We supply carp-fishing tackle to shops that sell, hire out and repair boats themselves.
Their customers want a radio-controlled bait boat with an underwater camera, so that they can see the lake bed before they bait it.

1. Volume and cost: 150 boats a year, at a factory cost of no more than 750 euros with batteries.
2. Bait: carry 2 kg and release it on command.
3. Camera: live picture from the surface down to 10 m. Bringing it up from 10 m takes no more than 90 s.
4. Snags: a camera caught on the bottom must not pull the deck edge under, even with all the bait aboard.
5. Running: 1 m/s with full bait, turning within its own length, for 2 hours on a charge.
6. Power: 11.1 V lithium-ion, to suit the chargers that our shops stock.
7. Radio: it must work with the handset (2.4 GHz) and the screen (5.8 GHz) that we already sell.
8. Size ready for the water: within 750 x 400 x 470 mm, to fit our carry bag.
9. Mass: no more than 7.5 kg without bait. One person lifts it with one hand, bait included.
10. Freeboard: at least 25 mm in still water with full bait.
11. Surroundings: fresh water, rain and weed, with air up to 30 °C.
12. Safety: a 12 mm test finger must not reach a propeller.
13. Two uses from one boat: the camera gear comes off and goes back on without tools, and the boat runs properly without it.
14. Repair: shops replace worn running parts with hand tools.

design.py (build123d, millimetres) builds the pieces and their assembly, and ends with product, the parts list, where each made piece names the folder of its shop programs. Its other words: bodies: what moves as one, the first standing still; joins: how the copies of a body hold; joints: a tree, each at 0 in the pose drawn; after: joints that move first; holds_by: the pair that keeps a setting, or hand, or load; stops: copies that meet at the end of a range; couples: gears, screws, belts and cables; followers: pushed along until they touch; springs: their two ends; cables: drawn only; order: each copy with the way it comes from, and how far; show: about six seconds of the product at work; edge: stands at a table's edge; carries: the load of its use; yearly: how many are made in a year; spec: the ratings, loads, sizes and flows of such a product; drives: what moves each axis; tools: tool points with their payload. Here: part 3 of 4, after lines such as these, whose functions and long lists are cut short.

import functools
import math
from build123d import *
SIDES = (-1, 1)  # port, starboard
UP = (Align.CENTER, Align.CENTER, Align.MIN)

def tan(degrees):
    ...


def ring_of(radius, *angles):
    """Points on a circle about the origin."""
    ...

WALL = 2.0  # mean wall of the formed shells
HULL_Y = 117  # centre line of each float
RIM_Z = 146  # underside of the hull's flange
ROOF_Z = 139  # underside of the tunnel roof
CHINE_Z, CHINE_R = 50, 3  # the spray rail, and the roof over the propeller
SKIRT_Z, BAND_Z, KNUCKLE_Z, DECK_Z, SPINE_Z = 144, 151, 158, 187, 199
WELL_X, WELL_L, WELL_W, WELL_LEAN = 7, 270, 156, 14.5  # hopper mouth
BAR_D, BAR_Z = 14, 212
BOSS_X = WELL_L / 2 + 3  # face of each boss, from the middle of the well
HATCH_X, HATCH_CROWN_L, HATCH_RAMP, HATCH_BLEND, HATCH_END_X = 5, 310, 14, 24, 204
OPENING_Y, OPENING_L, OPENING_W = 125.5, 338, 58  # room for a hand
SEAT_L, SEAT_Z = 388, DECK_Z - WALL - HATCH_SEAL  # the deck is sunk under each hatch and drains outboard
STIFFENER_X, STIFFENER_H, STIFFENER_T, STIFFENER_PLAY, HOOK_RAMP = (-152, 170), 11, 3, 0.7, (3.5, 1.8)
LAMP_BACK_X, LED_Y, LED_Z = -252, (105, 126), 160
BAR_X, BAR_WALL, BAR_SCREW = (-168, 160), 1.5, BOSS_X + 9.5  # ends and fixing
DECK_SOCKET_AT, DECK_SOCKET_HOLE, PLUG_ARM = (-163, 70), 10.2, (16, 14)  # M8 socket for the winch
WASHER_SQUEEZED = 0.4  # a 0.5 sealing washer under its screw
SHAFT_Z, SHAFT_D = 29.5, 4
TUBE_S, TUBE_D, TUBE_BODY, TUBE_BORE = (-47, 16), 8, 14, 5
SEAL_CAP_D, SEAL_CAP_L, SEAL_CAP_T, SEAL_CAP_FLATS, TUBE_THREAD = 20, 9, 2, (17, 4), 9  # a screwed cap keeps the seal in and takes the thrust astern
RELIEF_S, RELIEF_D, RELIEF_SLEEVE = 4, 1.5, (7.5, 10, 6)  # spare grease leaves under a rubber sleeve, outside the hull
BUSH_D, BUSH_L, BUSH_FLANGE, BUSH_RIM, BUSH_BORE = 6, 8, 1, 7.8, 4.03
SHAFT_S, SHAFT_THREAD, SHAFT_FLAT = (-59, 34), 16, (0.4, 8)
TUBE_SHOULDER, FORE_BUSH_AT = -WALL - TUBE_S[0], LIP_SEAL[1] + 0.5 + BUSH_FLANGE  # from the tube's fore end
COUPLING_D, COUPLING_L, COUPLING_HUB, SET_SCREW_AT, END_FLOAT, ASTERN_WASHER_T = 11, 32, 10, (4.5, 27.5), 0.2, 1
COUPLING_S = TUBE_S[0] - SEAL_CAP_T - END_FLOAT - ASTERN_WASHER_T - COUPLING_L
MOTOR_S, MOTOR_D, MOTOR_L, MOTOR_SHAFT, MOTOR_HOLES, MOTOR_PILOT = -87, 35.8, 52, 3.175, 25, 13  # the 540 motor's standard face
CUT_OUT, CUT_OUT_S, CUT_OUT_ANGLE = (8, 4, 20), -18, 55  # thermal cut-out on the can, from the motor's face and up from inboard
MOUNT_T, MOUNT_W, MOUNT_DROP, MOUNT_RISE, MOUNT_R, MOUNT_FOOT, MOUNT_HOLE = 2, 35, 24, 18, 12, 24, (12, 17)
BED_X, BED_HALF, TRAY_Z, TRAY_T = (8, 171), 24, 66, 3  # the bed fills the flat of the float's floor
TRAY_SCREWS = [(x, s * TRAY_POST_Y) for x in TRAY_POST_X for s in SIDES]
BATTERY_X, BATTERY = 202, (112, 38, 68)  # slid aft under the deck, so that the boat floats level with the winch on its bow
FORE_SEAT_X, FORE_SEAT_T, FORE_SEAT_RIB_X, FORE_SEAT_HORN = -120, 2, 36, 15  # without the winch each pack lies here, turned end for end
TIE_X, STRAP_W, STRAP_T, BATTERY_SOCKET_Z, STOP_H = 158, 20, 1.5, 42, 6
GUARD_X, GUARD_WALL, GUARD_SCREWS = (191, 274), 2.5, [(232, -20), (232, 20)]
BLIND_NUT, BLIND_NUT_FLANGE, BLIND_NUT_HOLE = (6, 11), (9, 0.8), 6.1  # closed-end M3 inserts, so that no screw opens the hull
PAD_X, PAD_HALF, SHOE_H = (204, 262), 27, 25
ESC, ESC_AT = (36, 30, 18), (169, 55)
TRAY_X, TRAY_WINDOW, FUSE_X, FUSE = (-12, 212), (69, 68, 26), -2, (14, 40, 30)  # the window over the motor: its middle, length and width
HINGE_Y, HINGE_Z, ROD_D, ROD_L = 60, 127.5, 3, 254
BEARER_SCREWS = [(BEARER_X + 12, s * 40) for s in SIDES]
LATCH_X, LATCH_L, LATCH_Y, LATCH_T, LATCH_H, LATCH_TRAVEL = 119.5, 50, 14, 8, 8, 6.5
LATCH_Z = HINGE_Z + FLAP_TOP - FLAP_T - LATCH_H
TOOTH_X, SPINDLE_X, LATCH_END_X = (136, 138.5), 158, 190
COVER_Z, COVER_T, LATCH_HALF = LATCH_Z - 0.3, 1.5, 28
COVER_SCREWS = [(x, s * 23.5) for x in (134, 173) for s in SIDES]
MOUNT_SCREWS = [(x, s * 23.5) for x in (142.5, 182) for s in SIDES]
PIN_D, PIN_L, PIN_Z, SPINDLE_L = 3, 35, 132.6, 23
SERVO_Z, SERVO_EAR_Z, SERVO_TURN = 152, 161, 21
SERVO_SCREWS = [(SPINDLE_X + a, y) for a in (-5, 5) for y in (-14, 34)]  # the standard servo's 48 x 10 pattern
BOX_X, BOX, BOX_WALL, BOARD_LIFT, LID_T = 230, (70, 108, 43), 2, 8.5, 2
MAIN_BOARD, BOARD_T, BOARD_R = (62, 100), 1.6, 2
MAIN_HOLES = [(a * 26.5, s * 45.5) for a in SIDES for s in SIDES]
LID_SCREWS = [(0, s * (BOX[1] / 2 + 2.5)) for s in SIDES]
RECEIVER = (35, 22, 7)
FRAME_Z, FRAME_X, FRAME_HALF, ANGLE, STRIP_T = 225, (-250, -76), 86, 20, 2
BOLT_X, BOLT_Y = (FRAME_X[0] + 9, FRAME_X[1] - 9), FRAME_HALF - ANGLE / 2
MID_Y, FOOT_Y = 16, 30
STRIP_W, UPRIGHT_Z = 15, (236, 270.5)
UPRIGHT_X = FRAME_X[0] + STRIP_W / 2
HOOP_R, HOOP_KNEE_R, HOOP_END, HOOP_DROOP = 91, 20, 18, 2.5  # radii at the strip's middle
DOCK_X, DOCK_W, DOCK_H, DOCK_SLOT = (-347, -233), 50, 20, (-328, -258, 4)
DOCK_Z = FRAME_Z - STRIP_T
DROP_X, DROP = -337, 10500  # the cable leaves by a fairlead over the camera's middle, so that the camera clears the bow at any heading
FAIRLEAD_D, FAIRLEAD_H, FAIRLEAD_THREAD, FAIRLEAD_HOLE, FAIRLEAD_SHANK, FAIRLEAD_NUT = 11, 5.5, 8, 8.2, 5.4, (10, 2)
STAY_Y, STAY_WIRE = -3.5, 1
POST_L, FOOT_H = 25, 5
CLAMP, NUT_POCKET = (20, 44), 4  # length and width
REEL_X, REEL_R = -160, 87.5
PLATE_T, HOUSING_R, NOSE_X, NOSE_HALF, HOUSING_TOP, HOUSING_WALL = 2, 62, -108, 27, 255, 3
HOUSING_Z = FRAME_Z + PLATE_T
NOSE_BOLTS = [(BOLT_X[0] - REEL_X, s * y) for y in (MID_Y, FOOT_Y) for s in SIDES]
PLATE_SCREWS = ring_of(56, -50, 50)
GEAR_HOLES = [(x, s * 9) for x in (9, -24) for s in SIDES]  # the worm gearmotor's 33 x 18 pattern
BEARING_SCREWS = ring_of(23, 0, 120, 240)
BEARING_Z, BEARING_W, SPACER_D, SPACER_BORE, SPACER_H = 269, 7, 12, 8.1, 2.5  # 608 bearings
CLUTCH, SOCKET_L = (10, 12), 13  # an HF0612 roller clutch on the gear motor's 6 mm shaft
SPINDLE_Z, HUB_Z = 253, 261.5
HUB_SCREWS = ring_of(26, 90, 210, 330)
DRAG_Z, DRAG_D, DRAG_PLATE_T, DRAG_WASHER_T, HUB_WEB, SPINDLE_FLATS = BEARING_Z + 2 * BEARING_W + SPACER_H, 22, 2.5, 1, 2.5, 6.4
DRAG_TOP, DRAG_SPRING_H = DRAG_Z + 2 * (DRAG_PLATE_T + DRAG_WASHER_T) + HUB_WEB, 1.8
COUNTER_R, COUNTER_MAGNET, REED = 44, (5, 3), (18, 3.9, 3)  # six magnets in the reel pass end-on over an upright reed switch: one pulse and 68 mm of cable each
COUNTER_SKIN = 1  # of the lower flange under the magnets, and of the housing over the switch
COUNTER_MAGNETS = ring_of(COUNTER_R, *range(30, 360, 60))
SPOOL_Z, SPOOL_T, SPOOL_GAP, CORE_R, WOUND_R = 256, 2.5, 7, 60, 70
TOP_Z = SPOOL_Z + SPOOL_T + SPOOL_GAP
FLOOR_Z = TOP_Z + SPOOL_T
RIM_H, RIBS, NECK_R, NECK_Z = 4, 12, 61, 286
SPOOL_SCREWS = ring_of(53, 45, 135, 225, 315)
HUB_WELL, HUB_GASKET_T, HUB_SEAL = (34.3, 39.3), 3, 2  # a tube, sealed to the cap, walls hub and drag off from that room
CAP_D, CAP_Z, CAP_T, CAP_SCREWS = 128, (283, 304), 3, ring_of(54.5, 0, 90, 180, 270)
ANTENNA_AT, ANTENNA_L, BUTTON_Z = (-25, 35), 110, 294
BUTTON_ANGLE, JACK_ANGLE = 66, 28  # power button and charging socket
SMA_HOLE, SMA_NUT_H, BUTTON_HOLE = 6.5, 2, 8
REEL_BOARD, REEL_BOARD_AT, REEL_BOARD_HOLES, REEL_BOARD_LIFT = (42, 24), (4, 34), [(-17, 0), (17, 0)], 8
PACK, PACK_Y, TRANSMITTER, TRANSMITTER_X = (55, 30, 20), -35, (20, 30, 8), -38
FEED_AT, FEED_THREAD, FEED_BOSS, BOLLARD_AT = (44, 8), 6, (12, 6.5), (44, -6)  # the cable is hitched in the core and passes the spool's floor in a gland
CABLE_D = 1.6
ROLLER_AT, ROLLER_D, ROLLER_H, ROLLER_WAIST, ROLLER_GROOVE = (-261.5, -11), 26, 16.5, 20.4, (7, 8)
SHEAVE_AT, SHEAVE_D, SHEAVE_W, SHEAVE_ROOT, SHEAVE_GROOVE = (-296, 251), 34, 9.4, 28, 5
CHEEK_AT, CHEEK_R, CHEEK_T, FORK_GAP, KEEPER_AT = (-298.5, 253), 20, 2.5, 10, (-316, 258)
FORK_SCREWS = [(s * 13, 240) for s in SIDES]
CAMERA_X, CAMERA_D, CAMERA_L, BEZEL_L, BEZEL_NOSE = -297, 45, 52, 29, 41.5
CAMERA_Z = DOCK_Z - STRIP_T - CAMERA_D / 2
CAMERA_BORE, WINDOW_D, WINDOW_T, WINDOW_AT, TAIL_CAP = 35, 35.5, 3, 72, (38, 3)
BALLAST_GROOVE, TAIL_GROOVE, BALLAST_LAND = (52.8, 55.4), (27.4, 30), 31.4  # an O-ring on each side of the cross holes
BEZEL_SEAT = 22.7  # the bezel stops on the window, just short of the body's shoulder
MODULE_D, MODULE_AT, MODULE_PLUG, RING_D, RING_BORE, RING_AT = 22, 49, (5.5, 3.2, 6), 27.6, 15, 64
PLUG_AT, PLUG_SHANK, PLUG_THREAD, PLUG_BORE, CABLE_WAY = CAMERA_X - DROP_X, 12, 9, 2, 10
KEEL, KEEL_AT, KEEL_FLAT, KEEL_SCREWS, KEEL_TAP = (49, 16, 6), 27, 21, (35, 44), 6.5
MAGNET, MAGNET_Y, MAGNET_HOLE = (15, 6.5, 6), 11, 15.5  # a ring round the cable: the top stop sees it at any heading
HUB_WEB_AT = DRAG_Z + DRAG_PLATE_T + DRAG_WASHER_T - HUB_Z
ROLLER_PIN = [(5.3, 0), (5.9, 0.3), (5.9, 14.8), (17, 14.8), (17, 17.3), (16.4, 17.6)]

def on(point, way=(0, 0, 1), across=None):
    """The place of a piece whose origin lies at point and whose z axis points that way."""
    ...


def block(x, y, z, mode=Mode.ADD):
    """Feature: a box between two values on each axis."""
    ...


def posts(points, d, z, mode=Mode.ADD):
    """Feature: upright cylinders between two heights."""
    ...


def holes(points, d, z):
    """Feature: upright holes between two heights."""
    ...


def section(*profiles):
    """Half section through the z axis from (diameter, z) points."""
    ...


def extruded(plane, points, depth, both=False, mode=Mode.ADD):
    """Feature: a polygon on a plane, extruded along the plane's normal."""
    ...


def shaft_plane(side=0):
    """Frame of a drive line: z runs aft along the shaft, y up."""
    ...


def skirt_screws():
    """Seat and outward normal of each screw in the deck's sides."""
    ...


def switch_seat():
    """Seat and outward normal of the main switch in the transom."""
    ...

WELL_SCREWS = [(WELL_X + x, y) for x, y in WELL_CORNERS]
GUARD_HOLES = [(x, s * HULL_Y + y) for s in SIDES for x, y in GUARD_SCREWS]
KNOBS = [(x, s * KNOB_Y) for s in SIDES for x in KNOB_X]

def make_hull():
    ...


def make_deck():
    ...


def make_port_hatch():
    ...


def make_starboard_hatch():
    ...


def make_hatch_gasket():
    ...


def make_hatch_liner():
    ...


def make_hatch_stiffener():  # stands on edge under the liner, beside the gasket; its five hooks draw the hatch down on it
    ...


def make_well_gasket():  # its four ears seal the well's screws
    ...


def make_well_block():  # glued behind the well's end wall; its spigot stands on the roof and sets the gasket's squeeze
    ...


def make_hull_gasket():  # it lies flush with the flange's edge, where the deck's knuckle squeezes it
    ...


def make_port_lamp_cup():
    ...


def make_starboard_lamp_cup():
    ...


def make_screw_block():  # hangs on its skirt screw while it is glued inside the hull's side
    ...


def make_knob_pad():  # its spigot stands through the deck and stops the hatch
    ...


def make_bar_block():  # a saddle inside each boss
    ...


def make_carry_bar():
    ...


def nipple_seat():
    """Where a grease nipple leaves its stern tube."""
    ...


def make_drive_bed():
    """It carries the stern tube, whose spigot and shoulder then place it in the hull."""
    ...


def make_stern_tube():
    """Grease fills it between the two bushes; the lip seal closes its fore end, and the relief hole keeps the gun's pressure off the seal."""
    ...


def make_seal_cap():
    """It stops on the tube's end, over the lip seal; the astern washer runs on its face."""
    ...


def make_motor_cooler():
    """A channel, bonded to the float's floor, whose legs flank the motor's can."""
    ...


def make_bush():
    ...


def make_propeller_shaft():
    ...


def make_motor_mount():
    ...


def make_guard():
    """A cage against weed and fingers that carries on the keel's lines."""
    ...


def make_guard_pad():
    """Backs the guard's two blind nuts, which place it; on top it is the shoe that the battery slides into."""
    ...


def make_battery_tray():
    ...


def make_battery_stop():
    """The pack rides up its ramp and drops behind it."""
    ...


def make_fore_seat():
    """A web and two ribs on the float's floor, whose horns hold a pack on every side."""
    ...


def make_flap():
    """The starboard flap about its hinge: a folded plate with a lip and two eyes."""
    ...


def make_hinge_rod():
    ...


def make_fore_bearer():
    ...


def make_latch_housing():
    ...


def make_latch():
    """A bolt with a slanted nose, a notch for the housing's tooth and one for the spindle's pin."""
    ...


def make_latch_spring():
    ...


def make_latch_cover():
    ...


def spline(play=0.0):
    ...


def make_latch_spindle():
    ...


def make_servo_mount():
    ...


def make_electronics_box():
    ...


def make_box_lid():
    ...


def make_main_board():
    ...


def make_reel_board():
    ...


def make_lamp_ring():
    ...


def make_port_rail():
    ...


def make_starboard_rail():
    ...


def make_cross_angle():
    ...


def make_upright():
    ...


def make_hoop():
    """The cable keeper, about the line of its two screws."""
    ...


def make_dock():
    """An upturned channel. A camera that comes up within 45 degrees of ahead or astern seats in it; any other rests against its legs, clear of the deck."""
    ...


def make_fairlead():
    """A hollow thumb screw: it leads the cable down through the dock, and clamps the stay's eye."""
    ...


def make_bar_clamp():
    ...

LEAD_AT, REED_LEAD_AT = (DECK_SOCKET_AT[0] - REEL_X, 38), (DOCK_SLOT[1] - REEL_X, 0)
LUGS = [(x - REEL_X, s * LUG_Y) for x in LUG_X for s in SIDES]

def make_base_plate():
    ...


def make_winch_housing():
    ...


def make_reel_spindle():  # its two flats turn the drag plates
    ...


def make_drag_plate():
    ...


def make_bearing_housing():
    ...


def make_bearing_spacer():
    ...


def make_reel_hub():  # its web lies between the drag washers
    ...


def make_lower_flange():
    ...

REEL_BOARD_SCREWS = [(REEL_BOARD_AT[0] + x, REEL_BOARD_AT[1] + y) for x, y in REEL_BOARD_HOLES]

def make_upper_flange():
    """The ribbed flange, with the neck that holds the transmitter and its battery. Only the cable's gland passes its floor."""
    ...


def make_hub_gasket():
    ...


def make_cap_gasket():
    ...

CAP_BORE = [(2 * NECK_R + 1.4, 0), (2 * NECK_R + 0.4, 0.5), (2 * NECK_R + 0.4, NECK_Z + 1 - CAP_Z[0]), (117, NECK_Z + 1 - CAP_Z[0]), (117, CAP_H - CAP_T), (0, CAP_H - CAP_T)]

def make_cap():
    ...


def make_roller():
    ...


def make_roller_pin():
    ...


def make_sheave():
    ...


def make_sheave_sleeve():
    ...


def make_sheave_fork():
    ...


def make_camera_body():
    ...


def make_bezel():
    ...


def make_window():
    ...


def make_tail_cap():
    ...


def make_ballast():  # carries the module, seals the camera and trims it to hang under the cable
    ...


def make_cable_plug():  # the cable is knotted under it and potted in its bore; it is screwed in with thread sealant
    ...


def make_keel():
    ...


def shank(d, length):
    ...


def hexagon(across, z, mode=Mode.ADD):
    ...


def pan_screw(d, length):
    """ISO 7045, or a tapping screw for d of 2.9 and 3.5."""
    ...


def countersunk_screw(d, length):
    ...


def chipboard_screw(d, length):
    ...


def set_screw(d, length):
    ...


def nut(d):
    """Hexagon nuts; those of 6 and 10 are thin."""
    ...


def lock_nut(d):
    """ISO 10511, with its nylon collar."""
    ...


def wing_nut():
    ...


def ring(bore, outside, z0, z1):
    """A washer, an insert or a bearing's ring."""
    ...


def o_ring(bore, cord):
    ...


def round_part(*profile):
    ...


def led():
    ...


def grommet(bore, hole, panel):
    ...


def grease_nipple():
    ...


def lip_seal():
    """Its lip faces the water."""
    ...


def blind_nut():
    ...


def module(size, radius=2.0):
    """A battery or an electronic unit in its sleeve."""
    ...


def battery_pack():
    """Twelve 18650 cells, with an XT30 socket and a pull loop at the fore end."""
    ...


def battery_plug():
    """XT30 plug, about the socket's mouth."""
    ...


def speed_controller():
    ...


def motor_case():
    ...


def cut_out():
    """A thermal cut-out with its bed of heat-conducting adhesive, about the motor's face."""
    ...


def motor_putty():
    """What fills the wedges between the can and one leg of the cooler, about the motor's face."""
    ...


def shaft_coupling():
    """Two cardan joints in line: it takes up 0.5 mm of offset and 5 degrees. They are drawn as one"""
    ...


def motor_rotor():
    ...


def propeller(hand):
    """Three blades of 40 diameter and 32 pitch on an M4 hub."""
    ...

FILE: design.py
def battery_strap():
    """Two halves, sewn into the tray's slots, that close over the pack."""
    half, top = BATTERY[1] / 2, BATTERY[2] + TRAY_T
    side = [(half, top), (half, -STRAP_T), (PAD_HALF, -STRAP_T), (PAD_HALF, 0), (half + STRAP_T, 0), (half + STRAP_T, top + STRAP_T)]
    with BuildPart() as strap:
        extruded(Plane.YZ, [(s * y, z) for s in SIDES for y, z in side[::s]], STRAP_W / 2, both=True)
    return strap.part


def fore_strap():
    """A loop through the fore seat's web."""
    with BuildPart() as strap:
        with BuildSketch(Plane.YZ):
            with Locations((0, (BATTERY[2] - 6) / 2)):
                RectangleRounded(BATTERY[1] + 2 * STRAP_T, BATTERY[2] + 6 + 2 * STRAP_T, 2 * STRAP_T)
                RectangleRounded(BATTERY[1], BATTERY[2] + 6, STRAP_T, mode=Mode.SUBTRACT)
        extrude(amount=STRAP_W / 2, both=True)
    return strap.part


def servo_case():
    """A standard servo that stands on its head, about its shaft."""
    ear = SERVO_EAR_Z - SERVO_Z
    with BuildPart() as case:
        block((-10, 10), (-10, 30), (0, 36.5))
        fillet(edges().filter_by(Axis.Z), 1)
        block((-8.5, 8.5), (-17.5, 37.5), (ear, ear + 2.5))
        posts([(0, 0)], 13, (-1.5, 0))
        holes([(x - SPINDLE_X, y) for x, y in SERVO_SCREWS], 3.2, (ear, ear + 2.5))
        holes([(0, 0)], 6, (-1.5, 4))
    return case.part


def servo_output():
    with BuildPart() as output:
        posts([(0, 0)], 5.9, (-2, 4))
        extruded(Plane.XY.offset(-6.3), spline(), 4.3)
    return output.part


def gearmotor_case():
    with BuildPart() as case:
        block((-31, 15), (-16, 16), (-21.5, 0))
        fillet(edges().filter_by(Axis.Z), 2)
        with Locations(on((-31, 3.5, -12.5), (-1, 0, 0))):
            Cylinder(12.2, 31, align=UP)
        holes(GEAR_HOLES, 3, (-6, 0))
        holes([(0, 0)], 6.1, (-18, 0))
    return case.part


def gearmotor_shaft():
    return round_part((0, -18), (6, -18), (6, 12.5), (5, 13), (0, 13))


def deck_socket():
    """Five-pole M8 socket, fitted from under the deck."""
    with BuildPart() as socket:
        revolve(section([(0, -13), (9, -13), (9, -WALL), (10, -WALL), (10, 6), (8, 6), (8, 0), (0, 0)]))
        hexagon(13, (-WALL - 3, -WALL))
    return socket.part


def winch_plug():
    with BuildPart() as plug:
        revolve(section([(0, 0.5), (8, 0.5), (8, 6), (10, 6), (10, 9.5), (9, 9.5), (9, 18), (0, 18)]))
        with Locations(on((0, 0, PLUG_ARM[1]), (0, -1, 0))):
            Cylinder(3.5, PLUG_ARM[0], align=UP)
    return plug.part

def camera_module():
    with BuildPart() as camera:
        revolve(section([(0, 0), (MODULE_D, 0), (MODULE_D, 11), (12, 11), (12, 16), (14, 16), (14, 22), (9, 22), (0, 21)]))
        Box(*MODULE_PLUG[:2], MODULE_PLUG[2] / 2 + 0.2, align=UP, mode=Mode.SUBTRACT)
    return camera.part


def module_plug():
    with BuildPart() as plug:
        Box(MODULE_PLUG[0] + 0.04, MODULE_PLUG[1] + 0.04, MODULE_PLUG[2])
    return plug.part


def thumb_knob(d, high, neck, thread, length):
    """A fluted knob with a dished top on a stud."""
    with BuildPart() as knob:
        revolve(section(shank(thread, length),
                        [(thread, 0), (d / 2, 0), (d / 2, neck), (d - 1.5, neck), (d, neck + 0.75), (d, high - 1), (d - 2, high),
                         (0.62 * d, high), (0.56 * d, high - 1.5), (0, high - 1.5)]))
        holes(ring_of(d / 2 + 0.35, *range(0, 360, 15)), 1.3, (neck, high))
    return knob.part


def main_switch():
    with BuildPart() as switch:
        block((-14, 14), (-7, 7), (-WALL - 18, -WALL - 0.1))
        posts([(0, 0)], 12, (-WALL - 1, 5))
        posts([(0, 0)], 4, (5, 12))
        for s in SIDES:
            block((s * 8, s * 8.8), (-3, 3), (-WALL - 25, -WALL - 18))
    return switch.part


def switch_boot():
    with BuildPart() as boot:
        revolve(section([(0, 0), (14, 0), (14, 6), (8, 9), (6, 13.5), (0, 14)]))
        hexagon(16, (0, 4))
        holes([(0, 0)], 12, (0, 5.5))
        holes([(0, 0)], 4.2, (0, 12.5))
    return boot.part


def foot_post():
    with BuildPart() as post:
        hexagon(7, (-POST_L, 0))
        posts([(0, 0)], 4, (0, 10))
    return post.part


def antenna():
    with BuildPart() as whip:
        revolve(section([(6.35, 0), (9.6, 0), (9.4, 28), (8.8, 62), (4.6, 96), (4.4, ANTENNA_L), (0, ANTENNA_L), (0, 8), (6.35, 8)]))
        fillet(edges().group_by(Axis.Z)[-1], 2)
    return whip.part


def wire_link(length, width):
    """A closed link of 1 mm wire, along x from 0."""
    with BuildSketch() as middle:
        SlotOverall(length, width, align=(Align.MIN, Align.CENTER))
    path = middle.sketch.wire()
    with BuildPart() as link:
        with BuildSketch(Plane(path @ 0, z_dir=path % 0)):
            Circle(0.48)
        sweep(path=path)
    return link.part


def stay():
    """An eye under the fairlead and two wire links, which pass beside the cable up to the fork."""
    eye, level = (FAIRLEAD_THREAD + STAY_WIRE) / 2 + 0.1, DOCK_Z + STAY_WIRE / 2
    tail = DROP_X + math.sqrt(eye ** 2 - STAY_Y ** 2)
    start, end = Vector(tail + 4, STAY_Y, level + 0.4), Vector(KEEPER_AT[0], STAY_Y, KEEPER_AT[1])
    way, span = (end - start).normalized(), (end - start).length
    with BuildPart() as links:
        with Locations((DROP_X, 0, level)):
            Torus(eye, STAY_WIRE / 2)
        with Locations(on((tail, STAY_Y, level), (1, 0, 0))):
            Cylinder(0.45, 4.2, align=UP)
        with Locations(Plane(start, x_dir=way, z_dir=way.cross(Vector(0, 1, 0)))):
            add(wire_link(0.42 * span, 3.2))
        with Locations(Plane(start + way * (0.42 * span - 0.6), x_dir=way, z_dir=(0, 1, 0))):
            add(wire_link(0.58 * span + 3.15, 5.1))
    return links.part


def fairlead_nut():
    with BuildPart() as piece:
        hexagon(FAIRLEAD_NUT[0], (0, FAIRLEAD_NUT[1]))
        holes([(0, 0)], FAIRLEAD_THREAD, (0, FAIRLEAD_NUT[1]))
    return piece.part


def cable_gland():
    """Its nut squeezes a rubber insert onto the cable."""
    with BuildPart() as gland:
        revolve(section(shank(FEED_THREAD, 6), [(FEED_THREAD, 0), (7.5, 0), (7.5, 8), (4.5, 10), (0, 10)]))
        hexagon(8, (0, 2.5))
        hexagon(8, (3.5, 7))
        holes([(0, 0)], CABLE_D, (-6, 10))
    return gland.part


def aerial_nut():
    with BuildPart() as piece:
        hexagon(8, (0, SMA_NUT_H))
        holes([(0, 0)], 6.35, (0, SMA_NUT_H))
    return piece.part


def aerial_socket():
    """SMA bulkhead socket, 1/4-36 thread."""
    with BuildPart() as socket:
        hexagon(8, (-2, 0))
        posts([(0, 0)], 6.35, (0, 10))
        posts([(0, 0)], 4, (-7, -2))
    return socket.part


# ---------------------------------------------------------------- places
X, Y, Z = Vector(1, 0, 0), Vector(0, 1, 0), Vector(0, 0, 1)
FLOATS = [Pos(0, s * HULL_Y) for s in SIDES]
SHAFTS = [shaft_plane(s).location for s in SIDES]
WINCH, BOX_AT = Pos(REEL_X, 0), Pos(BOX_X, 0, ROOF_Z + WALL)
CAMERA = on((CAMERA_X, 0, CAMERA_Z), -X, -Y)
FLAPS = [Pos(WELL_X, s * HINGE_Y, HINGE_Z) * Rot(0, 0, 90 - 90 * s) for s in SIDES]
BOSSES = [Pos(WELL_X + s * BOSS_X, 0) * Rot(0, 0, 90 - 90 * s) for s in SIDES]
BEARINGS = [WINCH * Pos(0, 0, BEARING_Z + k * BEARING_W) for k in (0, 1)]
FRAME_BOLTS = [(UPRIGHT_X, s, z) for z in UPRIGHT_Z for s in SIDES]
THRUST_S = TUBE_S[1] + BUSH_FLANGE  # two washers, lock nut and propeller follow from here
HATCHES = [Pos(HATCH_X, s * OPENING_Y) * Rot(0, 0, 90 - 90 * s) for s in SIDES]
SWITCH_AT = on(*switch_seat(), Y)
FLIP = Rot(180, 0, 0)
TERMINAL, TERMINAL_AT = (12, 20, 10), (-38, 33, HOUSING_TOP - HOUSING_WALL - 10)
PLUG_X, PLUG_Z = BATTERY_X - BATTERY[0] / 2 - 8, TRAY_Z + TRAY_T + BATTERY_SOCKET_Z
REED_AT = (DOCK_SLOT[0] + REED[0] / 2, 0, DOCK_Z - STRIP_T + 0.3)  # in the dock's slot, pointing at the cable
COUNTER_AT = (REEL_X + COUNTER_R - REED[2] / 2, 0, HOUSING_TOP - COUNTER_SKIN - REED[0] / 2)
FAIRLEAD_Z = DOCK_Z + STAY_WIRE
STIFFENER_Y = [s * OPENING_Y + k * ((OPENING_W - STIFFENER_T) / 2 - STIFFENER_PLAY) for s in SIDES for k in SIDES]

if __name__ == "__main__":
    tapping, long_tapping, tray_screw, stiffener, plug = pan_screw(2.9, 9.5), pan_screw(2.9, 13), chipboard_screw(3, 10), make_hatch_stiffener(), battery_plug()
    hatch_gasket, screw_block, knob_pad, bar_block, lamp = make_hatch_gasket(), make_screw_block(), make_knob_pad(), make_bar_block(), led()
    knob, bed, tube, bush, shaft, coupling = thumb_knob(20, 10, 2, 5, 12), make_drive_bed(), make_stern_tube(), make_bush(), make_propeller_shaft(), shaft_coupling()
    mount, guard, guard_pad, tray, flap, rod = make_motor_mount(), make_guard(), make_guard_pad(), make_battery_tray(), make_flap(), make_hinge_rod()
    latch, spring, cross_angle, upright, clamp = make_latch(), make_latch_spring(), make_cross_angle(), make_upright(), make_bar_clamp()
    case, rotor, battery, strap, controller, fuse = motor_case(), motor_rotor(), battery_pack(), battery_strap(), speed_controller(), module(FUSE, 4)
    shaft_seal, wing, post, foot = lip_seal(), wing_nut(), foot_post(), round_part((0, 0), (8, 0), (6.7, -FOOT_H), (0, -FOOT_H))
    nipple, guard_nut, protector, reed, stop_screw = grease_nipple(), blind_nut(), cut_out(), module(REED, 0.5), chipboard_screw(3, 16)
    liner, battery_stop, drag_plate, counter_magnet = make_hatch_liner(), make_battery_stop(), make_drag_plate(), round_part((0, 0), (COUNTER_MAGNET[0], 0), COUNTER_MAGNET, (0, COUNTER_MAGNET[1]))
    plate_grommet, roof_washer = grommet(4.2, 7, PLATE_T), ring(2.9, 7, 0, 0.5)
    well_block, seal_cap, cooler, putty, fore_seat, spare_strap = make_well_block(), make_seal_cap(), make_motor_cooler(), motor_putty(), make_fore_seat(), fore_strap()
    assembly = Compound(children=[
        Pos() * make_hull(),  # Hull-1
        Pos() * make_deck(),  # Deck-1
        Pos() * make_port_hatch(),  # Port hatch-1
        Pos() * make_starboard_hatch(),  # Starboard hatch-1
        *[at * Pos(0, 0, DECK_Z - WALL) * liner for at in HATCHES],  # Hatch liner
        *[on((0, y + STIFFENER_T / 2, DECK_Z - WALL), -Y, X) * stiffener for y in STIFFENER_Y],  # Hatch stiffener
        *[at * Pos(0, 0, SEAT_Z) * hatch_gasket for at in HATCHES],  # Hatch gasket
        Pos(WELL_X, 0, ROOF_Z + WALL) * make_well_gasket(),  # Well gasket-1
        *[Pos(x, y) * Rot(0, 0, 180 * (x < WELL_X)) * well_block for x, y in WELL_SCREWS],  # Well block
        *[Pos(x, y, COVER_Z) * FLIP * pan_screw(3.5, 25) for x, y in WELL_SCREWS],  # Well screw
        Pos(0, 0, RIM_Z + WALL) * make_hull_gasket(),  # Hull gasket-1
        *[Pos(x, y, DECK_Z + WALL) * knob for x, y in KNOBS],  # Hatch knob
        *[Pos(x, y, SEAT_Z - WALL) * knob_pad for x, y in KNOBS],  # Knob pad
        *[Pos(x, y, DECK_Z - WALL) * ring(5, 6, -8, 0) for x, y in KNOBS],  # Knob insert
        *[Pos(seat.X, 0) * Rot(0, 0, 180 * (seat.Y < 0)) * screw_block for seat, _ in skirt_screws()],  # Screw block
        *[on(seat, out) * ring(3.5, 7, 0, 0.5) for seat, out in skirt_screws()],  # Sealing washer
        *[on(seat + out * WASHER_SQUEEZED, out) * pan_screw(3.5, 13) for seat, out in skirt_screws()],  # Skirt screw
        Pos() * make_port_lamp_cup(),  # Port lamp cup-1
        Pos() * make_starboard_lamp_cup(),  # Starboard lamp cup-1
        *[on((LAMP_BACK_X + 3.5, s * y, LED_Z), -X, Y) * lamp for s in SIDES for y in LED_Y],  # Headlight
        Pos(0, 0, BAR_Z) * make_carry_bar(),  # Carry bar-1
        *[boss * bar_block for boss in BOSSES],  # Bar block
        *[Pos(WELL_X + s * BAR_SCREW, 0, SPINE_Z) * FLIP * long_tapping for s in SIDES],  # Bar screw
        on((BAR_X[0], 0, BAR_Z), -X) * round_part((0, -10), (10.4, -10), (11.5, -9), (11.5, 0), (BAR_D, 0), (BAR_D - 2, 2), (0, 2)),  # Bar plug-1
        Pos(*DECK_SOCKET_AT, SPINE_Z) * deck_socket(),  # Deck socket-1
        Pos(*DECK_SOCKET_AT, SPINE_Z) * nut(10),  # Socket nut-1
        Pos(*DECK_SOCKET_AT, SPINE_Z) * winch_plug(),  # Winch plug-1
        SWITCH_AT * main_switch(),  # Main switch-1
        SWITCH_AT * switch_boot(),  # Switch boot-1
        *[at * bed for at in FLOATS],  # Drive bed
        *[at * Pos(0, 0, TUBE_S[0]) * tube for at in SHAFTS],  # Stern tube
        *[at * Pos(0, 0, TUBE_S[1] - BUSH_L) * bush for at in SHAFTS],  # Bush
        *[at * Pos(0, 0, TUBE_S[0] + FORE_BUSH_AT + BUSH_L) * FLIP * bush for at in SHAFTS],  # Bush
        *[at * Pos(nipple_seat()) * nipple for at in FLOATS],  # Grease nipple
        *[at * Pos(0, 0, SHAFT_S[0]) * shaft for at in SHAFTS],  # Propeller shaft
        *[at * Pos(0, 0, COUPLING_S) * coupling for at in SHAFTS],  # Coupling
        *[at * on((0, d / 2 - 0.4 + 3, COUPLING_S + z), Y) * set_screw(3, 3) for d, z in zip((MOTOR_SHAFT, SHAFT_D), SET_SCREW_AT) for at in SHAFTS],  # Coupling screw
        *[at * Pos(0, 0, TUBE_S[0]) * shaft_seal for at in SHAFTS],  # Shaft seal
        *[at * Pos(0, 0, TUBE_S[0] - SEAL_CAP_T) * seal_cap for at in SHAFTS],  # Seal cap
        *[at * Pos(0, 0, RELIEF_S - RELIEF_SLEEVE[2] / 2) * ring(*RELIEF_SLEEVE[:2], 0, RELIEF_SLEEVE[2]) for at in SHAFTS],  # Relief sleeve
        *[at * Pos(0, 0, COUPLING_S + COUPLING_L) * ring(4.3, 12, 0, ASTERN_WASHER_T) for at in SHAFTS],  # Astern washer
        *[at * Pos(0, 0, THRUST_S + z) * ring(4.3, 9, 0, 0.8) for z in (0, 0.8) for at in SHAFTS],  # Thrust washer
        *[at * Pos(0, 0, THRUST_S + 1.6) * nut(4) for at in SHAFTS],  # Lock nut
        SHAFTS[0] * Pos(0, 0, THRUST_S + 4.8) * propeller(-1),  # Port propeller-1
        SHAFTS[1] * Pos(0, 0, THRUST_S + 4.8) * propeller(1),  # Starboard propeller-1
        *[at * Pos(0, 0, MOTOR_S) * mount for at in SHAFTS],  # Motor mount
        *[at * Pos(0, 0, MOTOR_S) * case for at in SHAFTS],  # Motor
        *[at * Pos(0, 0, MOTOR_S) * rotor for at in SHAFTS],  # Motor rotor
        *[at * Pos(0, 0, MOTOR_S) * Rot(0, 0, 90 + s * (90 - CUT_OUT_ANGLE)) * protector for at, s in zip(SHAFTS, SIDES)],  # Motor cut-out
        *[at * Pos(0, 0, WALL) * cooler for at in FLOATS],  # Motor cooler
        *[at * Pos(0, 0, MOTOR_S) * Rot(0, 0, turn) * putty for at in SHAFTS for turn in (0, 180)],  # Motor putty
        *[at * Pos(s * MOTOR_HOLES / 2, 0, MOTOR_S + MOUNT_T) * pan_screw(3, 6) for at in SHAFTS for s in SIDES],  # Motor screw
        *[at * on((s * MOUNT_HOLE[0], MOUNT_T - MOUNT_DROP, MOTOR_S + MOUNT_HOLE[1]), Y) * tapping for at in SHAFTS for s in SIDES],  # Mount screw
        *[at * guard for at in FLOATS],  # Guard
        *[at * guard_pad for at in FLOATS],  # Guard pad
        *[Pos(x, y, CHINE_Z) * guard_nut for x, y in GUARD_HOLES],  # Guard nut
        *[Pos(x, y, CHINE_Z - GUARD_WALL) * FLIP * pan_screw(3, 8) for x, y in GUARD_HOLES],  # Guard screw
        *[Pos(ESC_AT[0], s * ESC_AT[1], ROOF_Z + WALL) * controller for s in SIDES],  # Speed controller
        *[at * Pos(0, 0, TRAY_Z) * tray for at in FLOATS],  # Battery tray
        *[at * Pos(x, y, TRAY_Z + TRAY_T) * tray_screw for at in FLOATS for x, y in TRAY_SCREWS[:2]],  # Tray screw
        *[at * Pos(0, 0, TRAY_Z + TRAY_T) * battery_stop for at in FLOATS],  # Battery stop
        *[at * Pos(x, y, TRAY_Z + TRAY_T + STOP_H) * stop_screw for at in FLOATS for x, y in TRAY_SCREWS[2:]],  # Stop screw
        *[at * Pos(BATTERY_X, 0, TRAY_Z + TRAY_T) * battery for at in FLOATS],  # Battery
        *[at * Pos(TIE_X, 0, TRAY_Z) * strap for at in FLOATS],  # Battery strap
        *[at * Pos(PLUG_X, 0, PLUG_Z) * plug for at in FLOATS],  # Battery plug
        *[at * Pos(FUSE_X, 0, TRAY_Z + TRAY_T) * fuse for at in FLOATS],  # Fuse holder
        *[at * Pos(FORE_SEAT_X, 0) * fore_seat for at in FLOATS],  # Fore seat
        *[at * Pos(FORE_SEAT_X, 0, TRAY_Z + TRAY_T) * spare_strap for at in FLOATS],  # Fore strap
        *[at * flap for at in FLAPS],  # Flap
        *[at * rod for at in FLAPS],  # Hinge rod
        Pos(WELL_X, 0) * Rot(0, 0, 180) * make_fore_bearer(),  # Fore bearer-1
        *[Pos(WELL_X - x, y, ROOF_Z + WALL) * roof_washer for x, y in BEARER_SCREWS],  # Bearer washer
        *[Pos(WELL_X - x, y, ROOF_Z + WALL + WASHER_SQUEEZED) * tapping for x, y in BEARER_SCREWS],  # Bearer screw
        Pos() * make_latch_housing(),  # Latch housing-1
        *[on((LATCH_X, s * LATCH_Y + LATCH_T / 2, LATCH_Z), -Y, X) * latch for s in SIDES],  # Latch
        *[on((LATCH_X + LATCH_L, s * LATCH_Y, LATCH_Z + LATCH_H / 2), X) * spring for s in SIDES],  # Latch spring
        Pos(0, 0, COVER_Z - COVER_T) * make_latch_cover(),  # Latch cover-1
        *[Pos(x, y, COVER_Z - COVER_T) * FLIP * tapping for x, y in COVER_SCREWS],  # Cover screw
        Pos(SPINDLE_X, 0, COVER_Z) * make_latch_spindle(),  # Latch spindle-1
        on((SPINDLE_X, -PIN_L / 2, PIN_Z), Y) * round_part((0, 0), (2.4, 0), (PIN_D, 0.3), (PIN_D, PIN_L - 0.3), (2.4, PIN_L), (0, PIN_L)),  # Latch pin-1
        Pos(SPINDLE_X, 0, ROOF_Z + WALL + 1) * o_ring(7.5, 1.5),  # Spindle seal-1
        Pos() * make_servo_mount(),  # Servo mount-1
        *[Pos(x, y, ROOF_Z + WALL + 4) * roof_washer for x, y in MOUNT_SCREWS],  # Roof washer
        *[Pos(x, y, ROOF_Z + WALL + 4 + WASHER_SQUEEZED) * long_tapping for x, y in MOUNT_SCREWS],  # Roof screw
        Pos(SPINDLE_X, 0, SERVO_Z) * servo_case(),  # Servo-1
        Pos(SPINDLE_X, 0, SERVO_Z) * servo_output(),  # Servo output-1
        *[Pos(x, y, SERVO_EAR_Z + 2.5) * tapping for x, y in SERVO_SCREWS],  # Servo screw
        BOX_AT * make_electronics_box(),  # Electronics box-1
        BOX_AT * Pos(0, 0, BOARD_LIFT) * make_main_board(),  # Main board-1
        *[BOX_AT * Pos(x, y, BOARD_LIFT + BOARD_T) * tapping for x, y in MAIN_HOLES],  # Board screw
        BOX_AT * Pos(0, 0, BOX[2]) * make_box_lid(),  # Box lid-1
        *[BOX_AT * Pos(x, y, BOX[2] + LID_T) * tapping for x, y in LID_SCREWS],  # Lid screw
        BOX_AT * Pos(0, 0, BOX[2] + LID_T) * module(RECEIVER),  # Receiver-1
        Pos(0, -FRAME_HALF, FRAME_Z) * make_port_rail(),  # Port rail-1
        Pos(0, FRAME_HALF, FRAME_Z) * make_starboard_rail(),  # Starboard rail-1
        Pos(FRAME_X[0] + ANGLE, 0, FRAME_Z) * Rot(0, 180, 0) * cross_angle,  # Cross angle-1
        Pos(FRAME_X[1] + STRIP_T, 0, DOCK_Z) * Rot(0, 0, 180) * cross_angle,  # Cross angle-2
        *[Pos(BOLT_X[0], s * BOLT_Y, HOUSING_Z) * pan_screw(4, 25) for s in SIDES],  # Fore rail screw
        *[Pos(BOLT_X[1], s * BOLT_Y, HOUSING_Z) * pan_screw(4, 10) for s in SIDES],  # Aft rail screw
        *[Pos(x, s * BOLT_Y, DOCK_Z) * FLIP * lock_nut(4) for x in BOLT_X for s in SIDES],  # Rail nut
        *[WINCH * Pos(x, y, FRAME_Z) * FLIP * pan_screw(3.5, 9.5) for x, y in LUGS],  # Lug screw
        *[on((UPRIGHT_X, s * (FRAME_HALF - 1.5 * STRIP_T) + STRIP_T / 2, FRAME_Z + STRIP_T), -Y, X) * upright for s in SIDES],  # Upright
        Pos(UPRIGHT_X, 0, UPRIGHT_Z[1]) * Rot(0, HOOP_DROOP, 0) * make_hoop(),  # Hoop-1
        *[on((x, s * FRAME_HALF, z), Y * s) * pan_screw(4, 16) for x, s, z in FRAME_BOLTS],  # Upright screw
        *[on((x, s * (FRAME_HALF - 2 * STRIP_T), z), Y * -s, X) * lock_nut(4) for x, s, z in FRAME_BOLTS],  # Upright nut
        *[Pos(BOLT_X[0], s * FOOT_Y, DOCK_Z) * post for s in SIDES],  # Foot post
        *[Pos(BOLT_X[0], s * FOOT_Y, DOCK_Z - POST_L) * foot for s in SIDES],  # Rubber foot
        *[Pos(BOLT_X[1], 0, BAR_Z) * Rot(turn, 0, 0) * clamp for turn in (0, 180)],  # Bar clamp
        *[Pos(BOLT_X[1], s * MID_Y, HOUSING_Z) * pan_screw(4, 35) for s in SIDES],  # Clamp screw
        *[Pos(BOLT_X[1], s * MID_Y, BAR_Z + NUT_POCKET) * FLIP * nut(4) for s in SIDES],  # Clamp nut
        *[Pos(BOLT_X[1], s * MID_Y, 2 * BAR_Z - DOCK_Z) * FLIP * ring(4.3, 9, 0, 0.5) for s in SIDES],  # Spring washer
        *[Pos(BOLT_X[1], s * MID_Y, 2 * BAR_Z - DOCK_Z - 0.5) * FLIP * wing for s in SIDES],  # Wing nut
        Pos(0, 0, DOCK_Z) * make_dock(),  # Dock-1
        *[Pos(BOLT_X[0], s * MID_Y, DOCK_Z - STRIP_T) * FLIP * pan_screw(4, 12) for s in SIDES],  # Dock screw
        Pos(*REED_AT) * reed,  # Reed switch-1
        on(COUNTER_AT, X, Z) * reed,  # Reed switch-2
        Pos() * stay(),  # Stay-1
        Pos(DROP_X, 0, FAIRLEAD_Z) * make_fairlead(),  # Fairlead-1
        Pos(DROP_X, 0, DOCK_Z - STRIP_T) * FLIP * fairlead_nut(),  # Fairlead nut-1
        WINCH * Pos(0, 0, FRAME_Z) * make_base_plate(),  # Base plate-1
        *[WINCH * Pos(x, y, FRAME_Z) * plate_grommet for x, y in (LEAD_AT, REED_LEAD_AT)],  # Grommet
        *[WINCH * Pos(x, y, FRAME_Z) * FLIP * tapping for x, y in PLATE_SCREWS],  # Plate screw
        WINCH * make_winch_housing(),  # Winch housing-1
        *[WINCH * Pos(x, y, HOUSING_Z) * FLIP * ring(4, 5, -6, 0) for x, y in NOSE_BOLTS],  # Housing insert
        Pos(*ROLLER_AT, HOUSING_TOP) * ring(4, 5, -6, 0),  # Housing insert-5
        WINCH * Pos(*TERMINAL_AT) * module(TERMINAL, 1),  # Terminal block-1
        WINCH * Pos(0, 0, HOUSING_TOP - HOUSING_WALL) * gearmotor_case(),  # Gearmotor-1
        WINCH * Pos(0, 0, HOUSING_TOP - HOUSING_WALL) * gearmotor_shaft(),  # Gearmotor shaft-1
        *[WINCH * Pos(x, y, HOUSING_TOP) * countersunk_screw(3, 8) for x, y in GEAR_HOLES],  # Gearmotor screw
        WINCH * Pos(0, 0, SPINDLE_Z) * make_reel_spindle(),  # Reel spindle-1
        WINCH * Pos(0, 0, SPINDLE_Z) * ring(6, CLUTCH[0], 0, CLUTCH[1]),  # Roller clutch-1
        WINCH * Pos(0, 0, HOUSING_TOP) * make_bearing_housing(),  # Bearing housing-1
        *[WINCH * Pos(x, y, HOUSING_TOP + 3) * tapping for x, y in BEARING_SCREWS],  # Bearing housing screw
        *[at * ring(13.1, 22, 0, BEARING_W) for at in BEARINGS],  # Bearing outer ring
        *[at * ring(8, 12.5, 0, BEARING_W) for at in BEARINGS],  # Bearing inner ring
        WINCH * Pos(0, 0, DRAG_Z - SPACER_H) * make_bearing_spacer(),  # Bearing spacer-1
        *[WINCH * Pos(0, 0, z) * drag_plate for z in (DRAG_Z, DRAG_TOP - DRAG_PLATE_T)],  # Drag plate
        *[WINCH * Pos(0, 0, HUB_Z + HUB_WEB_AT + z) * ring(8.2, DRAG_D, 0, DRAG_WASHER_T) for z in (-DRAG_WASHER_T, HUB_WEB)],  # Drag washer
        WINCH * Pos(0, 0, DRAG_TOP) * ring(6.2, 12.5, 0, DRAG_SPRING_H),  # Drag spring-1
        WINCH * Pos(0, 0, DRAG_TOP + DRAG_SPRING_H) * nut(6),  # Drag nut-1
        WINCH * Pos(0, 0, HUB_Z) * make_reel_hub(),  # Reel hub-1
        WINCH * make_lower_flange(),  # Lower flange-1
        *[WINCH * Pos(x, y, SPOOL_Z + COUNTER_SKIN) * counter_magnet for x, y in COUNTER_MAGNETS],  # Counter magnet
        WINCH * make_upper_flange(),  # Upper flange-1
        WINCH * Pos(*FEED_AT, TOP_Z + FEED_BOSS[1]) * ring(FEED_THREAD, FEED_THREAD + 1, -6, 0),  # Gland insert-1
        WINCH * Pos(*FEED_AT, TOP_Z + FEED_BOSS[1]) * cable_gland(),  # Feed gland-1
        *[WINCH * Pos(x, y, HUB_Z) * FLIP * tray_screw for x, y in HUB_SCREWS],  # Hub screw
        *[WINCH * Pos(x, y, SPOOL_Z) * FLIP * stop_screw for x, y in SPOOL_SCREWS],  # Spool screw
        WINCH * ring(2 * CORE_R, 2 * WOUND_R, SPOOL_Z + SPOOL_T + 0.1, TOP_Z - 0.1),  # Wound cable-1
        *[WINCH * Pos(x, y, CAP_Z[1] - CAP_T) * ring(3, 4, -4, 0) for x, y in CAP_SCREWS],  # Cap insert
        WINCH * Pos(0, PACK_Y, FLOOR_Z + 3) * module(PACK, 4),  # Reel battery-1
        WINCH * Pos(TRANSMITTER_X, -6, FLOOR_Z) * module(TRANSMITTER, 1),  # Video transmitter-1
        WINCH * Pos(*REEL_BOARD_AT, FLOOR_Z + REEL_BOARD_LIFT) * make_reel_board(),  # Reel board-1
        *[WINCH * Pos(x, y, FLOOR_Z + REEL_BOARD_LIFT + BOARD_T) * tapping for x, y in REEL_BOARD_SCREWS],  # Reel board screw
        WINCH * Pos(0, 0, NECK_Z) * make_cap_gasket(),  # Cap gasket-1
        WINCH * Pos(0, 0, CAP_Z[1] - CAP_T - HUB_SEAL) * make_hub_gasket(),  # Hub gasket-1
        WINCH * Pos(0, 0, CAP_Z[0]) * make_cap(),  # Cap-1
        *[WINCH * Pos(x, y, CAP_Z[1]) * countersunk_screw(3, 8) for x, y in CAP_SCREWS],  # Cap screw
        WINCH * Pos(*ANTENNA_AT, CAP_Z[1] - CAP_T) * aerial_socket(),  # Antenna socket-1
        WINCH * Pos(*ANTENNA_AT, CAP_Z[1]) * aerial_nut(),  # Antenna nut-1
        WINCH * Pos(*ANTENNA_AT, CAP_Z[1] + SMA_NUT_H) * antenna(),  # Antenna-1
        WINCH * Rot(0, 0, BUTTON_ANGLE) * on((CAP_D / 2, 0, BUTTON_Z), X) * round_part((0, -15), (6.4, -15), (6.4, -7), (8, -7), (8, 0), (10, 0), (10, 1.5), (6, 1.5), (6, 3), (0, 3)),  # Power button-1

        WINCH * Rot(0, 0, JACK_ANGLE) * on((CAP_D / 2, 0, BUTTON_Z), X) * round_part((0, -13), (6.5, -13), (6.5, -8), (8, -8), (8, 0), (11, 0), (11, 3), (9, 4), (0, 4)),  # Charging socket-1
        Pos(*ROLLER_AT, HOUSING_TOP + 0.15) * make_roller(),  # Roller-1
        Pos(*ROLLER_AT, HOUSING_TOP) * make_roller_pin(),  # Roller pin-1
        Pos(*ROLLER_AT, HOUSING_TOP + ROLLER_PIN[-1][1]) * countersunk_screw(4, 25),  # Roller screw-1
        Pos() * make_sheave_fork(),  # Sheave fork-1
        *[on((REEL_X + NOSE_X - 3, y, z), -X) * tapping for y, z in FORK_SCREWS],  # Fork screw
        on((SHEAVE_AT[0], -SHEAVE_W / 2, SHEAVE_AT[1]), Y) * make_sheave(),  # Sheave-1
        on((SHEAVE_AT[0], -FORK_GAP / 2, SHEAVE_AT[1]), Y) * make_sheave_sleeve(),  # Sheave sleeve-1
        on((KEEPER_AT[0], -FORK_GAP / 2, KEEPER_AT[1]), Y) * ring(3.1, 4, 0, FORK_GAP),  # Keeper sleeve-1
        *[on((x, -FORK_GAP / 2 - CHEEK_T, z), -Y) * pan_screw(3, 20) for x, z in (SHEAVE_AT, KEEPER_AT)],  # Fork bolt
        *[on((x, FORK_GAP / 2 + CHEEK_T, z), Y) * lock_nut(3) for x, z in (SHEAVE_AT, KEEPER_AT)],  # Fork nut
        CAMERA * make_camera_body(),  # Camera body-1
        CAMERA * Pos(0, 0, WINDOW_AT + WINDOW_T - BEZEL_SEAT) * make_bezel(),  # Bezel-1
        CAMERA * Pos(0, 0, WINDOW_AT) * make_window(),  # Window-1
        CAMERA * Pos(0, 0, WINDOW_AT - 0.575) * o_ring(31, 1.5),  # Window seal-1
        CAMERA * Pos(0, 0, MODULE_AT) * camera_module(),  # Camera module-1
        CAMERA * Pos(0, 0, MODULE_AT) * module_plug(),  # Module plug-1
        CAMERA * Pos(0, 0, RING_AT) * Rot(0, 0, -90) * make_lamp_ring(),  # Lamp ring-1
        CAMERA * make_ballast(),  # Ballast-1
        CAMERA * Pos(0, 0, sum(BALLAST_GROOVE) / 2) * o_ring(29, 2),  # Ballast seal-1
        CAMERA * Pos(0, 0, sum(TAIL_GROOVE) / 2) * o_ring(32, 2),  # Tail seal-1
        CAMERA * make_tail_cap(),  # Tail cap-1
        CAMERA * on((0, MAGNET_Y, PLUG_AT), Y) * ring(MAGNET[1], MAGNET[0], 0, MAGNET[2]),  # Magnet-1
        CAMERA * on((0, MAGNET_Y + MAGNET[2] - PLUG_SHANK, PLUG_AT), Y) * make_cable_plug(),  # Cable plug-1
        on((CAMERA_X - KEEL_AT, 0, CAMERA_Z - KEEL_FLAT), -Z, Y) * make_keel(),  # Keel-1
        *[CAMERA * on((0, -KEEL_FLAT - KEEL[2], z), -Y) * countersunk_screw(3, 16) for z in KEEL_SCREWS],  # Keel screw
    ])


# ---------------------------------------------------------------- product
ORANGE, WHITE, BLACK, GREY, STEEL, ALU = "#e2621c plastic", "white plastic", "black plastic", "grey plastic", "stainless steel", "aluminium"
ACETAL, BRASS, SHEET_ALU, BAR_ALU, SECTION_ALU, A2, A4 = "acetal (POM)", "brass C360", "aluminium 5052-H32", "aluminium 6061-T6", "aluminium 6063-T6", "stainless steel 304", "stainless steel 316"


def made(material, finish, *names, **more):
    return {name: {"folder": name.lower().replace(" ", "_"), "material": material, "finish": finish, **more} for name in names}


def stainless(standard, *names):
    return {name: {"bought": standard, "material": A2, "finish": STEEL} for name in names}


def unit(description, finish, grams, **more):
    return {"bought": description, "finish": finish, "grams": grams, **more}


def thread(male, d, pitch, start, end):
    return {"male": male, "d": d, "pitch": pitch, "from": list(start), "to": list(end)}


def axial(male, d, pitch, z0, z1):
    return [thread(male, d, pitch, (0, 0, z0), (0, 0, z1))]


def copies(name, *numbers):
    return [f"{name}-{n}" for n in numbers or [1]]


def all_of(name, count):
    return copies(name, *range(1, count + 1))


def ones(*names):
    return [f"{name}-1" for name in names]


def put(names, way=None, travel=None, **more):
    step = {"put": [names] if isinstance(names, str) else names, **more}
    return {**step, "from": list(way), "travel": travel} if way else step


def group(name, *steps):
    return {"group": name, "steps": list(steps)}


def lead(d, colour, body, *corners, bend=4):
    """A cable from corner to corner, with each corner rounded to bend diameters."""
    points = [Vector(*corner) for corner in corners]
    ways = [(b - a).normalized() for a, b in zip(points, points[1:])]
    through = [(points[0], ways[0])]
    for corner, before, after in zip(points[1:], ways, ways[1:]):
        back = bend * d * tan(before.get_angle(after) / 2)
        through += [(corner - before * back, before), (corner + after * back, after)]
    through.append((points[-1], ways[-1]))
    return {"d": d, "finish": f"{colour} rubber", "through": [[body, list(point), list(way)] for point, way in through]}


MOTOR = "brushed motor RS-540 55 turns with inner fan, 12 V, 7000 rpm, 3.5 A rated, 12 A peak"
SERVO = "standard servo 40 x 20, 5 V, 0.6 N m, metal gears"
GEARMOTOR = "worm gear motor, 370 size, 12 V, 250:1, 24 rpm, 1 N m at 0.5 A, stalls at 2.5 N m and 1.3 A, self-locking, round hardened shaft"
PIECES = {
    **made("ABS", WHITE, "Hull", "Screw block", "Knob pad", "Bar block", "Drive bed", "Guard pad", "Battery stop", "Hatch liner", "Hatch stiffener", "Well block", "Fore seat"),
    **made("ABS", BLACK, "Tail cap"),
    **made("ASA", ORANGE, "Deck", "Port hatch", "Starboard hatch", "Port lamp cup", "Starboard lamp cup"),
    **made("ABS", GREY, "Electronics box", "Box lid", "Battery tray"),
    **made("ASA", BLACK, "Winch housing", "Lower flange", "Upper flange"),
    **made("PA12", WHITE, "Guard", "Fore bearer", "Latch housing", "Servo mount"),
    **made("PA12", BLACK, "Bar clamp", "Sheave fork"),
    **made("foam", "white foam", "Hull gasket", "Hatch gasket", "Well gasket", "Cap gasket", "Hub gasket"),
    **made(SECTION_ALU, ALU, "Carry bar", "Port rail", "Starboard rail", "Cross angle", "Dock", "Motor cooler"),
    **made(SHEET_ALU, ALU, "Flap", "Latch cover", "Motor mount", "Upright", "Hoop"),
    **made(SHEET_ALU, "black anodised aluminium", "Base plate"),
    **made(BAR_ALU, ALU, "Bearing housing", "Reel hub"),
    **made(A4, STEEL, "Propeller shaft", "Hinge rod"),
    **made(A2, STEEL, "Latch spring", "Drag plate"),
    **made(A2, "black paint", "Keel"),
    **made("stainless steel 303", STEEL, "Reel spindle", "Bearing spacer", "Roller pin", "Sheave sleeve"),
    **made(BRASS, "brass", "Latch spindle"),
    **made(BRASS, "brass", "Stern tube", threads=axial(True, TUBE_BODY, 1, 0, TUBE_THREAD)),
    **made(BRASS, "brass", "Seal cap", threads=axial(False, TUBE_BODY, 1, SEAL_CAP_L, SEAL_CAP_T + 2)),
    **made(BRASS, "brass", "Ballast", threads=[thread(False, 6, 1, (0, MAGNET_Y, PLUG_AT), (0, 4, PLUG_AT))]),
    **made("PVC", BLACK, "Cable plug", threads=axial(True, 6, 1, 0, PLUG_THREAD)),
    **made("phosphor bronze", "bronze", "Bush"),
    **made(ACETAL, WHITE, "Latch"),
    **made(ACETAL, BLACK, "Roller", "Sheave"),
    **made(ACETAL, BLACK, "Fairlead", threads=axial(True, FAIRLEAD_THREAD, 0.75, -FAIRLEAD_SHANK, -1.5)),
    **made("PVC", BLACK, "Cap", threads=[thread(False, BUTTON_HOLE, 0.75, *[(*ring_of(r, angle)[0], BUTTON_Z - CAP_Z[0]) for r in (CAP_D / 2, CAP_BORE[-2][0] / 2)])
                                         for angle in (BUTTON_ANGLE, JACK_ANGLE)]),
    **made("PVC", BLACK, "Camera body", threads=axial(True, 38, 1, CAMERA_L + 2, WINDOW_AT - 7)),
    **made("PVC", BLACK, "Bezel", threads=axial(False, 38, 1, 0, 13)),
    **made("acrylic", "clear", "Window"),
    **made("FR4", "green", "Main board", "Reel board", "Lamp ring"),
    **stainless("WOOD 3x10", "Tray screw", "Hub screw"),
    **stainless("WOOD 3x16", "Stop screw", "Spool screw"),
    **stainless("TAPPING 2.9x9.5", "Mount screw", "Board screw", "Reel board screw", "Bearer screw", "Cover screw", "Servo screw",
                "Lid screw", "Plate screw", "Bearing housing screw", "Fork screw"),
    **stainless("TAPPING 2.9x13", "Bar screw", "Roof screw"),
    **stainless("TAPPING 3.5x9.5", "Lug screw"),
    **stainless("TAPPING 3.5x13", "Skirt screw"),
    **stainless("TAPPING 3.5x25", "Well screw"),
    **stainless("ISO7045 M3x6", "Motor screw"),
    **stainless("ISO7045 M3x8", "Guard screw"),
    **stainless("ISO7045 M3x20", "Fork bolt"),
    **stainless("ISO7045 M4x10", "Aft rail screw"),
    **stainless("ISO7045 M4x12", "Dock screw"),
    **stainless("ISO7045 M4x16", "Upright screw"),
    **stainless("ISO7045 M4x25", "Fore rail screw"),
    **stainless("ISO7045 M4x35", "Clamp screw"),
    **stainless("ISO10642 M3x8", "Gearmotor screw", "Cap screw"),
    **stainless("ISO10642 M3x16", "Keel screw"),
    **stainless("ISO10642 M4x25", "Roller screw"),
    **stainless("ISO4026 M3x3", "Coupling screw"),
    **stainless("ISO10511 M3", "Fork nut"),
    **stainless("ISO10511 M4", "Rail nut", "Upright nut"),
    **stainless("ISO4032 M4", "Lock nut", "Clamp nut"),
    **stainless("ISO4035 M6", "Drag nut"),
    **stainless("DIN137 M4", "Spring washer"),
    **stainless("DIN315 M4", "Wing nut"),
    **stainless("ISO2338 3x35", "Latch pin"),
    **{f"Bearing {name} ring": {"bought": "BEARING 608-2RS", "material": "stainless steel 420", "finish": STEEL} for name in ("outer", "inner")},
    "Thrust washer": {"bought": "ISO7089 M4", "material": "brass C260", "finish": "brass"},
    "Knob insert": {"bought": "INSERT M5x8"},
    "Housing insert": {"bought": "INSERT M4x6"},
    "Cap insert": {"bought": "INSERT M3x4"},
    "Gland insert": {"bought": "INSERT M6x6"},
    "Shaft seal": unit("rotary lip seal 4 x 10 x 4 with stainless spring", "black rubber", 0.5, material="rubber NBR"),
    "Astern washer": unit("nylon washer 4.3 x 12 x 1", WHITE, 0.1, material="PA6"),
    "Relief sleeve": unit("silicone tube 7.5 x 10, 6 long", "grey rubber", 0.2, material="silicone"),
    "Motor putty": unit("heat-conducting putty, 3 W/m K", "grey rubber", 0.4, material="silicone"),
    "Coupling": unit("double cardan coupling 11 x 32, bores 3.175 and 4, 0.5 N m", STEEL, 14, material=A2,
                     threads=[thread(False, 3, 0.5, (0, COUPLING_D / 2, z), (0, 1.2, z)) for z in SET_SCREW_AT]),
    "Guard nut": unit("closed-end flanged threaded insert M3, 6 x 11", STEEL, 2, material=A4, threads=axial(False, 3, 0.5, -BLIND_NUT_FLANGE[1], BLIND_NUT[1] - 3)),
    "Roller clutch": unit("drawn-cup roller clutch HF0612, 6 x 10 x 12, 1.76 N m", STEEL, 3, material="bearing steel 100Cr6"),
    "Drag washer": unit("carbon-fibre drag washer 8.2 x 22 x 1", BLACK, 0.5),
    "Drag spring": unit("three stainless disc springs 12.5 x 6.2 x 0.35 in series, 2.4 free, 110 N at 1.8", STEEL, 1, material="stainless spring steel 301"),
    "Spindle seal": {"bought": "ORING 7.5x1.5", "material": "rubber NBR"},
    "Window seal": {"bought": "ORING 31x1.5", "material": "rubber NBR"},
    "Ballast seal": {"bought": "ORING 29x2", "material": "rubber NBR"},
    "Tail seal": {"bought": "ORING 32x2", "material": "rubber NBR"},
    "Deck socket": unit("sealed five-pole M8 panel socket with its O-ring, 3 A, IP67", STEEL, 7, threads=[*axial(True, 10, 0.75, -WALL, 6), *axial(False, 8, 1, 0, 6)]),
    "Socket nut": unit("panel nut M10 x 0.75", STEEL, 1.3, material=A2, threads=axial(False, 10, 0.75, 0, 2.5)),
    "Winch plug": unit("sealed five-pole M8 angle plug, keyed, 3 A, IP67", BLACK, 6, threads=axial(True, 8, 1, 0.5, 6)),
    "Headlight": {"bought": "LED 5", "finish": "clear"},
    "Rubber foot": {"bought": "FOOT 8x5"},
    "Counter magnet": {"bought": "MAGNET 5x3"},
    "Magnet": unit("ring magnet 15 x 6.5 x 6, N42, epoxy-coated", BLACK, 6.5),
    "Keeper sleeve": unit("spacer sleeve 4 x 3.1 x 10", STEEL, 0.4, material=A2),
    "Hatch knob": unit("fluted thumb knob 20 mm with M5 x 12 stud", BLACK, 5, threads=axial(True, 5, 0.8, 0, -12)),
    "Fairlead nut": unit("panel nut M8 x 0.75", STEEL, 0.6, material=A2, threads=axial(False, FAIRLEAD_THREAD, 0.75, 0, FAIRLEAD_NUT[1])),
    "Stay": unit("snap link of 1 mm wire with an eye", STEEL, 0.6, material=A2),
    "Foot post": unit("hexagon spacer M4 x 25 with stud", STEEL, 9, material=A2, threads=axial(True, 4, 0.7, 0, 10)),
    "Bar plug": unit("tube plug for 14 x 1.5", BLACK, 1, material="TPE"),
    "Sealing washer": {"bought": "sealing washer 3.5 x 7 x 0.5", "material": "rubber EPDM", "finish": "grey rubber"},
    **{name: {"bought": "sealing washer 2.9 x 7 x 0.5", "material": "rubber EPDM", "finish": "grey rubber"} for name in ("Roof washer", "Bearer washer")},
    "Feed gland": unit("cable gland M6 for 1.4 to 2.2 mm cable, with its sealing ring, IP68", "chrome", 3, threads=axial(True, FEED_THREAD, 1, 0, -6)),
    "Grommet": unit("grommet 4 mm for a 7 mm hole", "black rubber", 1, material="rubber EPDM"),
    "Grease nipple": unit("grease nipple M5, taper thread", STEEL, 2, material=A2, threads=axial(True, 5, 0.8, 1, -3.5)),
    "Port propeller": unit("propeller 40 mm, three blades, left hand, M4", BLACK, 3, material="PA6", threads=axial(False, 4, 0.7, 0, 13)),
    "Starboard propeller": unit("propeller 40 mm, three blades, right hand, M4", BLACK, 3, material="PA6", threads=axial(False, 4, 0.7, 0, 13)),
    "Motor": unit(MOTOR, "zinc steel", 160, threads=[thread(False, 3, 0.5, (s * MOTOR_HOLES / 2, 0, 0), (s * MOTOR_HOLES / 2, 0, -5)) for s in SIDES]),
    "Motor rotor": unit(MOTOR, STEEL, 4),
    "Motor cut-out": unit("self-resetting motor protector 16 V DC 20 A, opens at 80 C or after 6 s at 12 A", WHITE, 3),
    "Speed controller": unit("waterproof reversing speed controller, 12 V, 30 A, no 5 V output", "red plastic", 40),
    "Battery": unit("lithium-ion battery 11.1 V 10.4 Ah with protection board, thermistor, XT30 socket and pull loop", "blue plastic", 600),
    "Battery plug": unit("XT30 plug, 15 A", "yellow plastic", 2),
    **{name: unit("hook-and-loop strap 20 x 250", "black fabric", 5, material="fabric") for name in ("Battery strap", "Fore strap")},
    "Fuse holder": unit("sealed holder with blade fuse 15 A", BLACK, 15),
    "Main switch": unit("toggle switch 12 V 30 A, 12 mm bush", BLACK, 22, threads=axial(True, 12, 0.75, 0, 5)),
    "Switch boot": unit("sealing boot with nut M12 x 0.75", "black rubber", 4, threads=axial(False, 12, 0.75, 0, 5.5)),
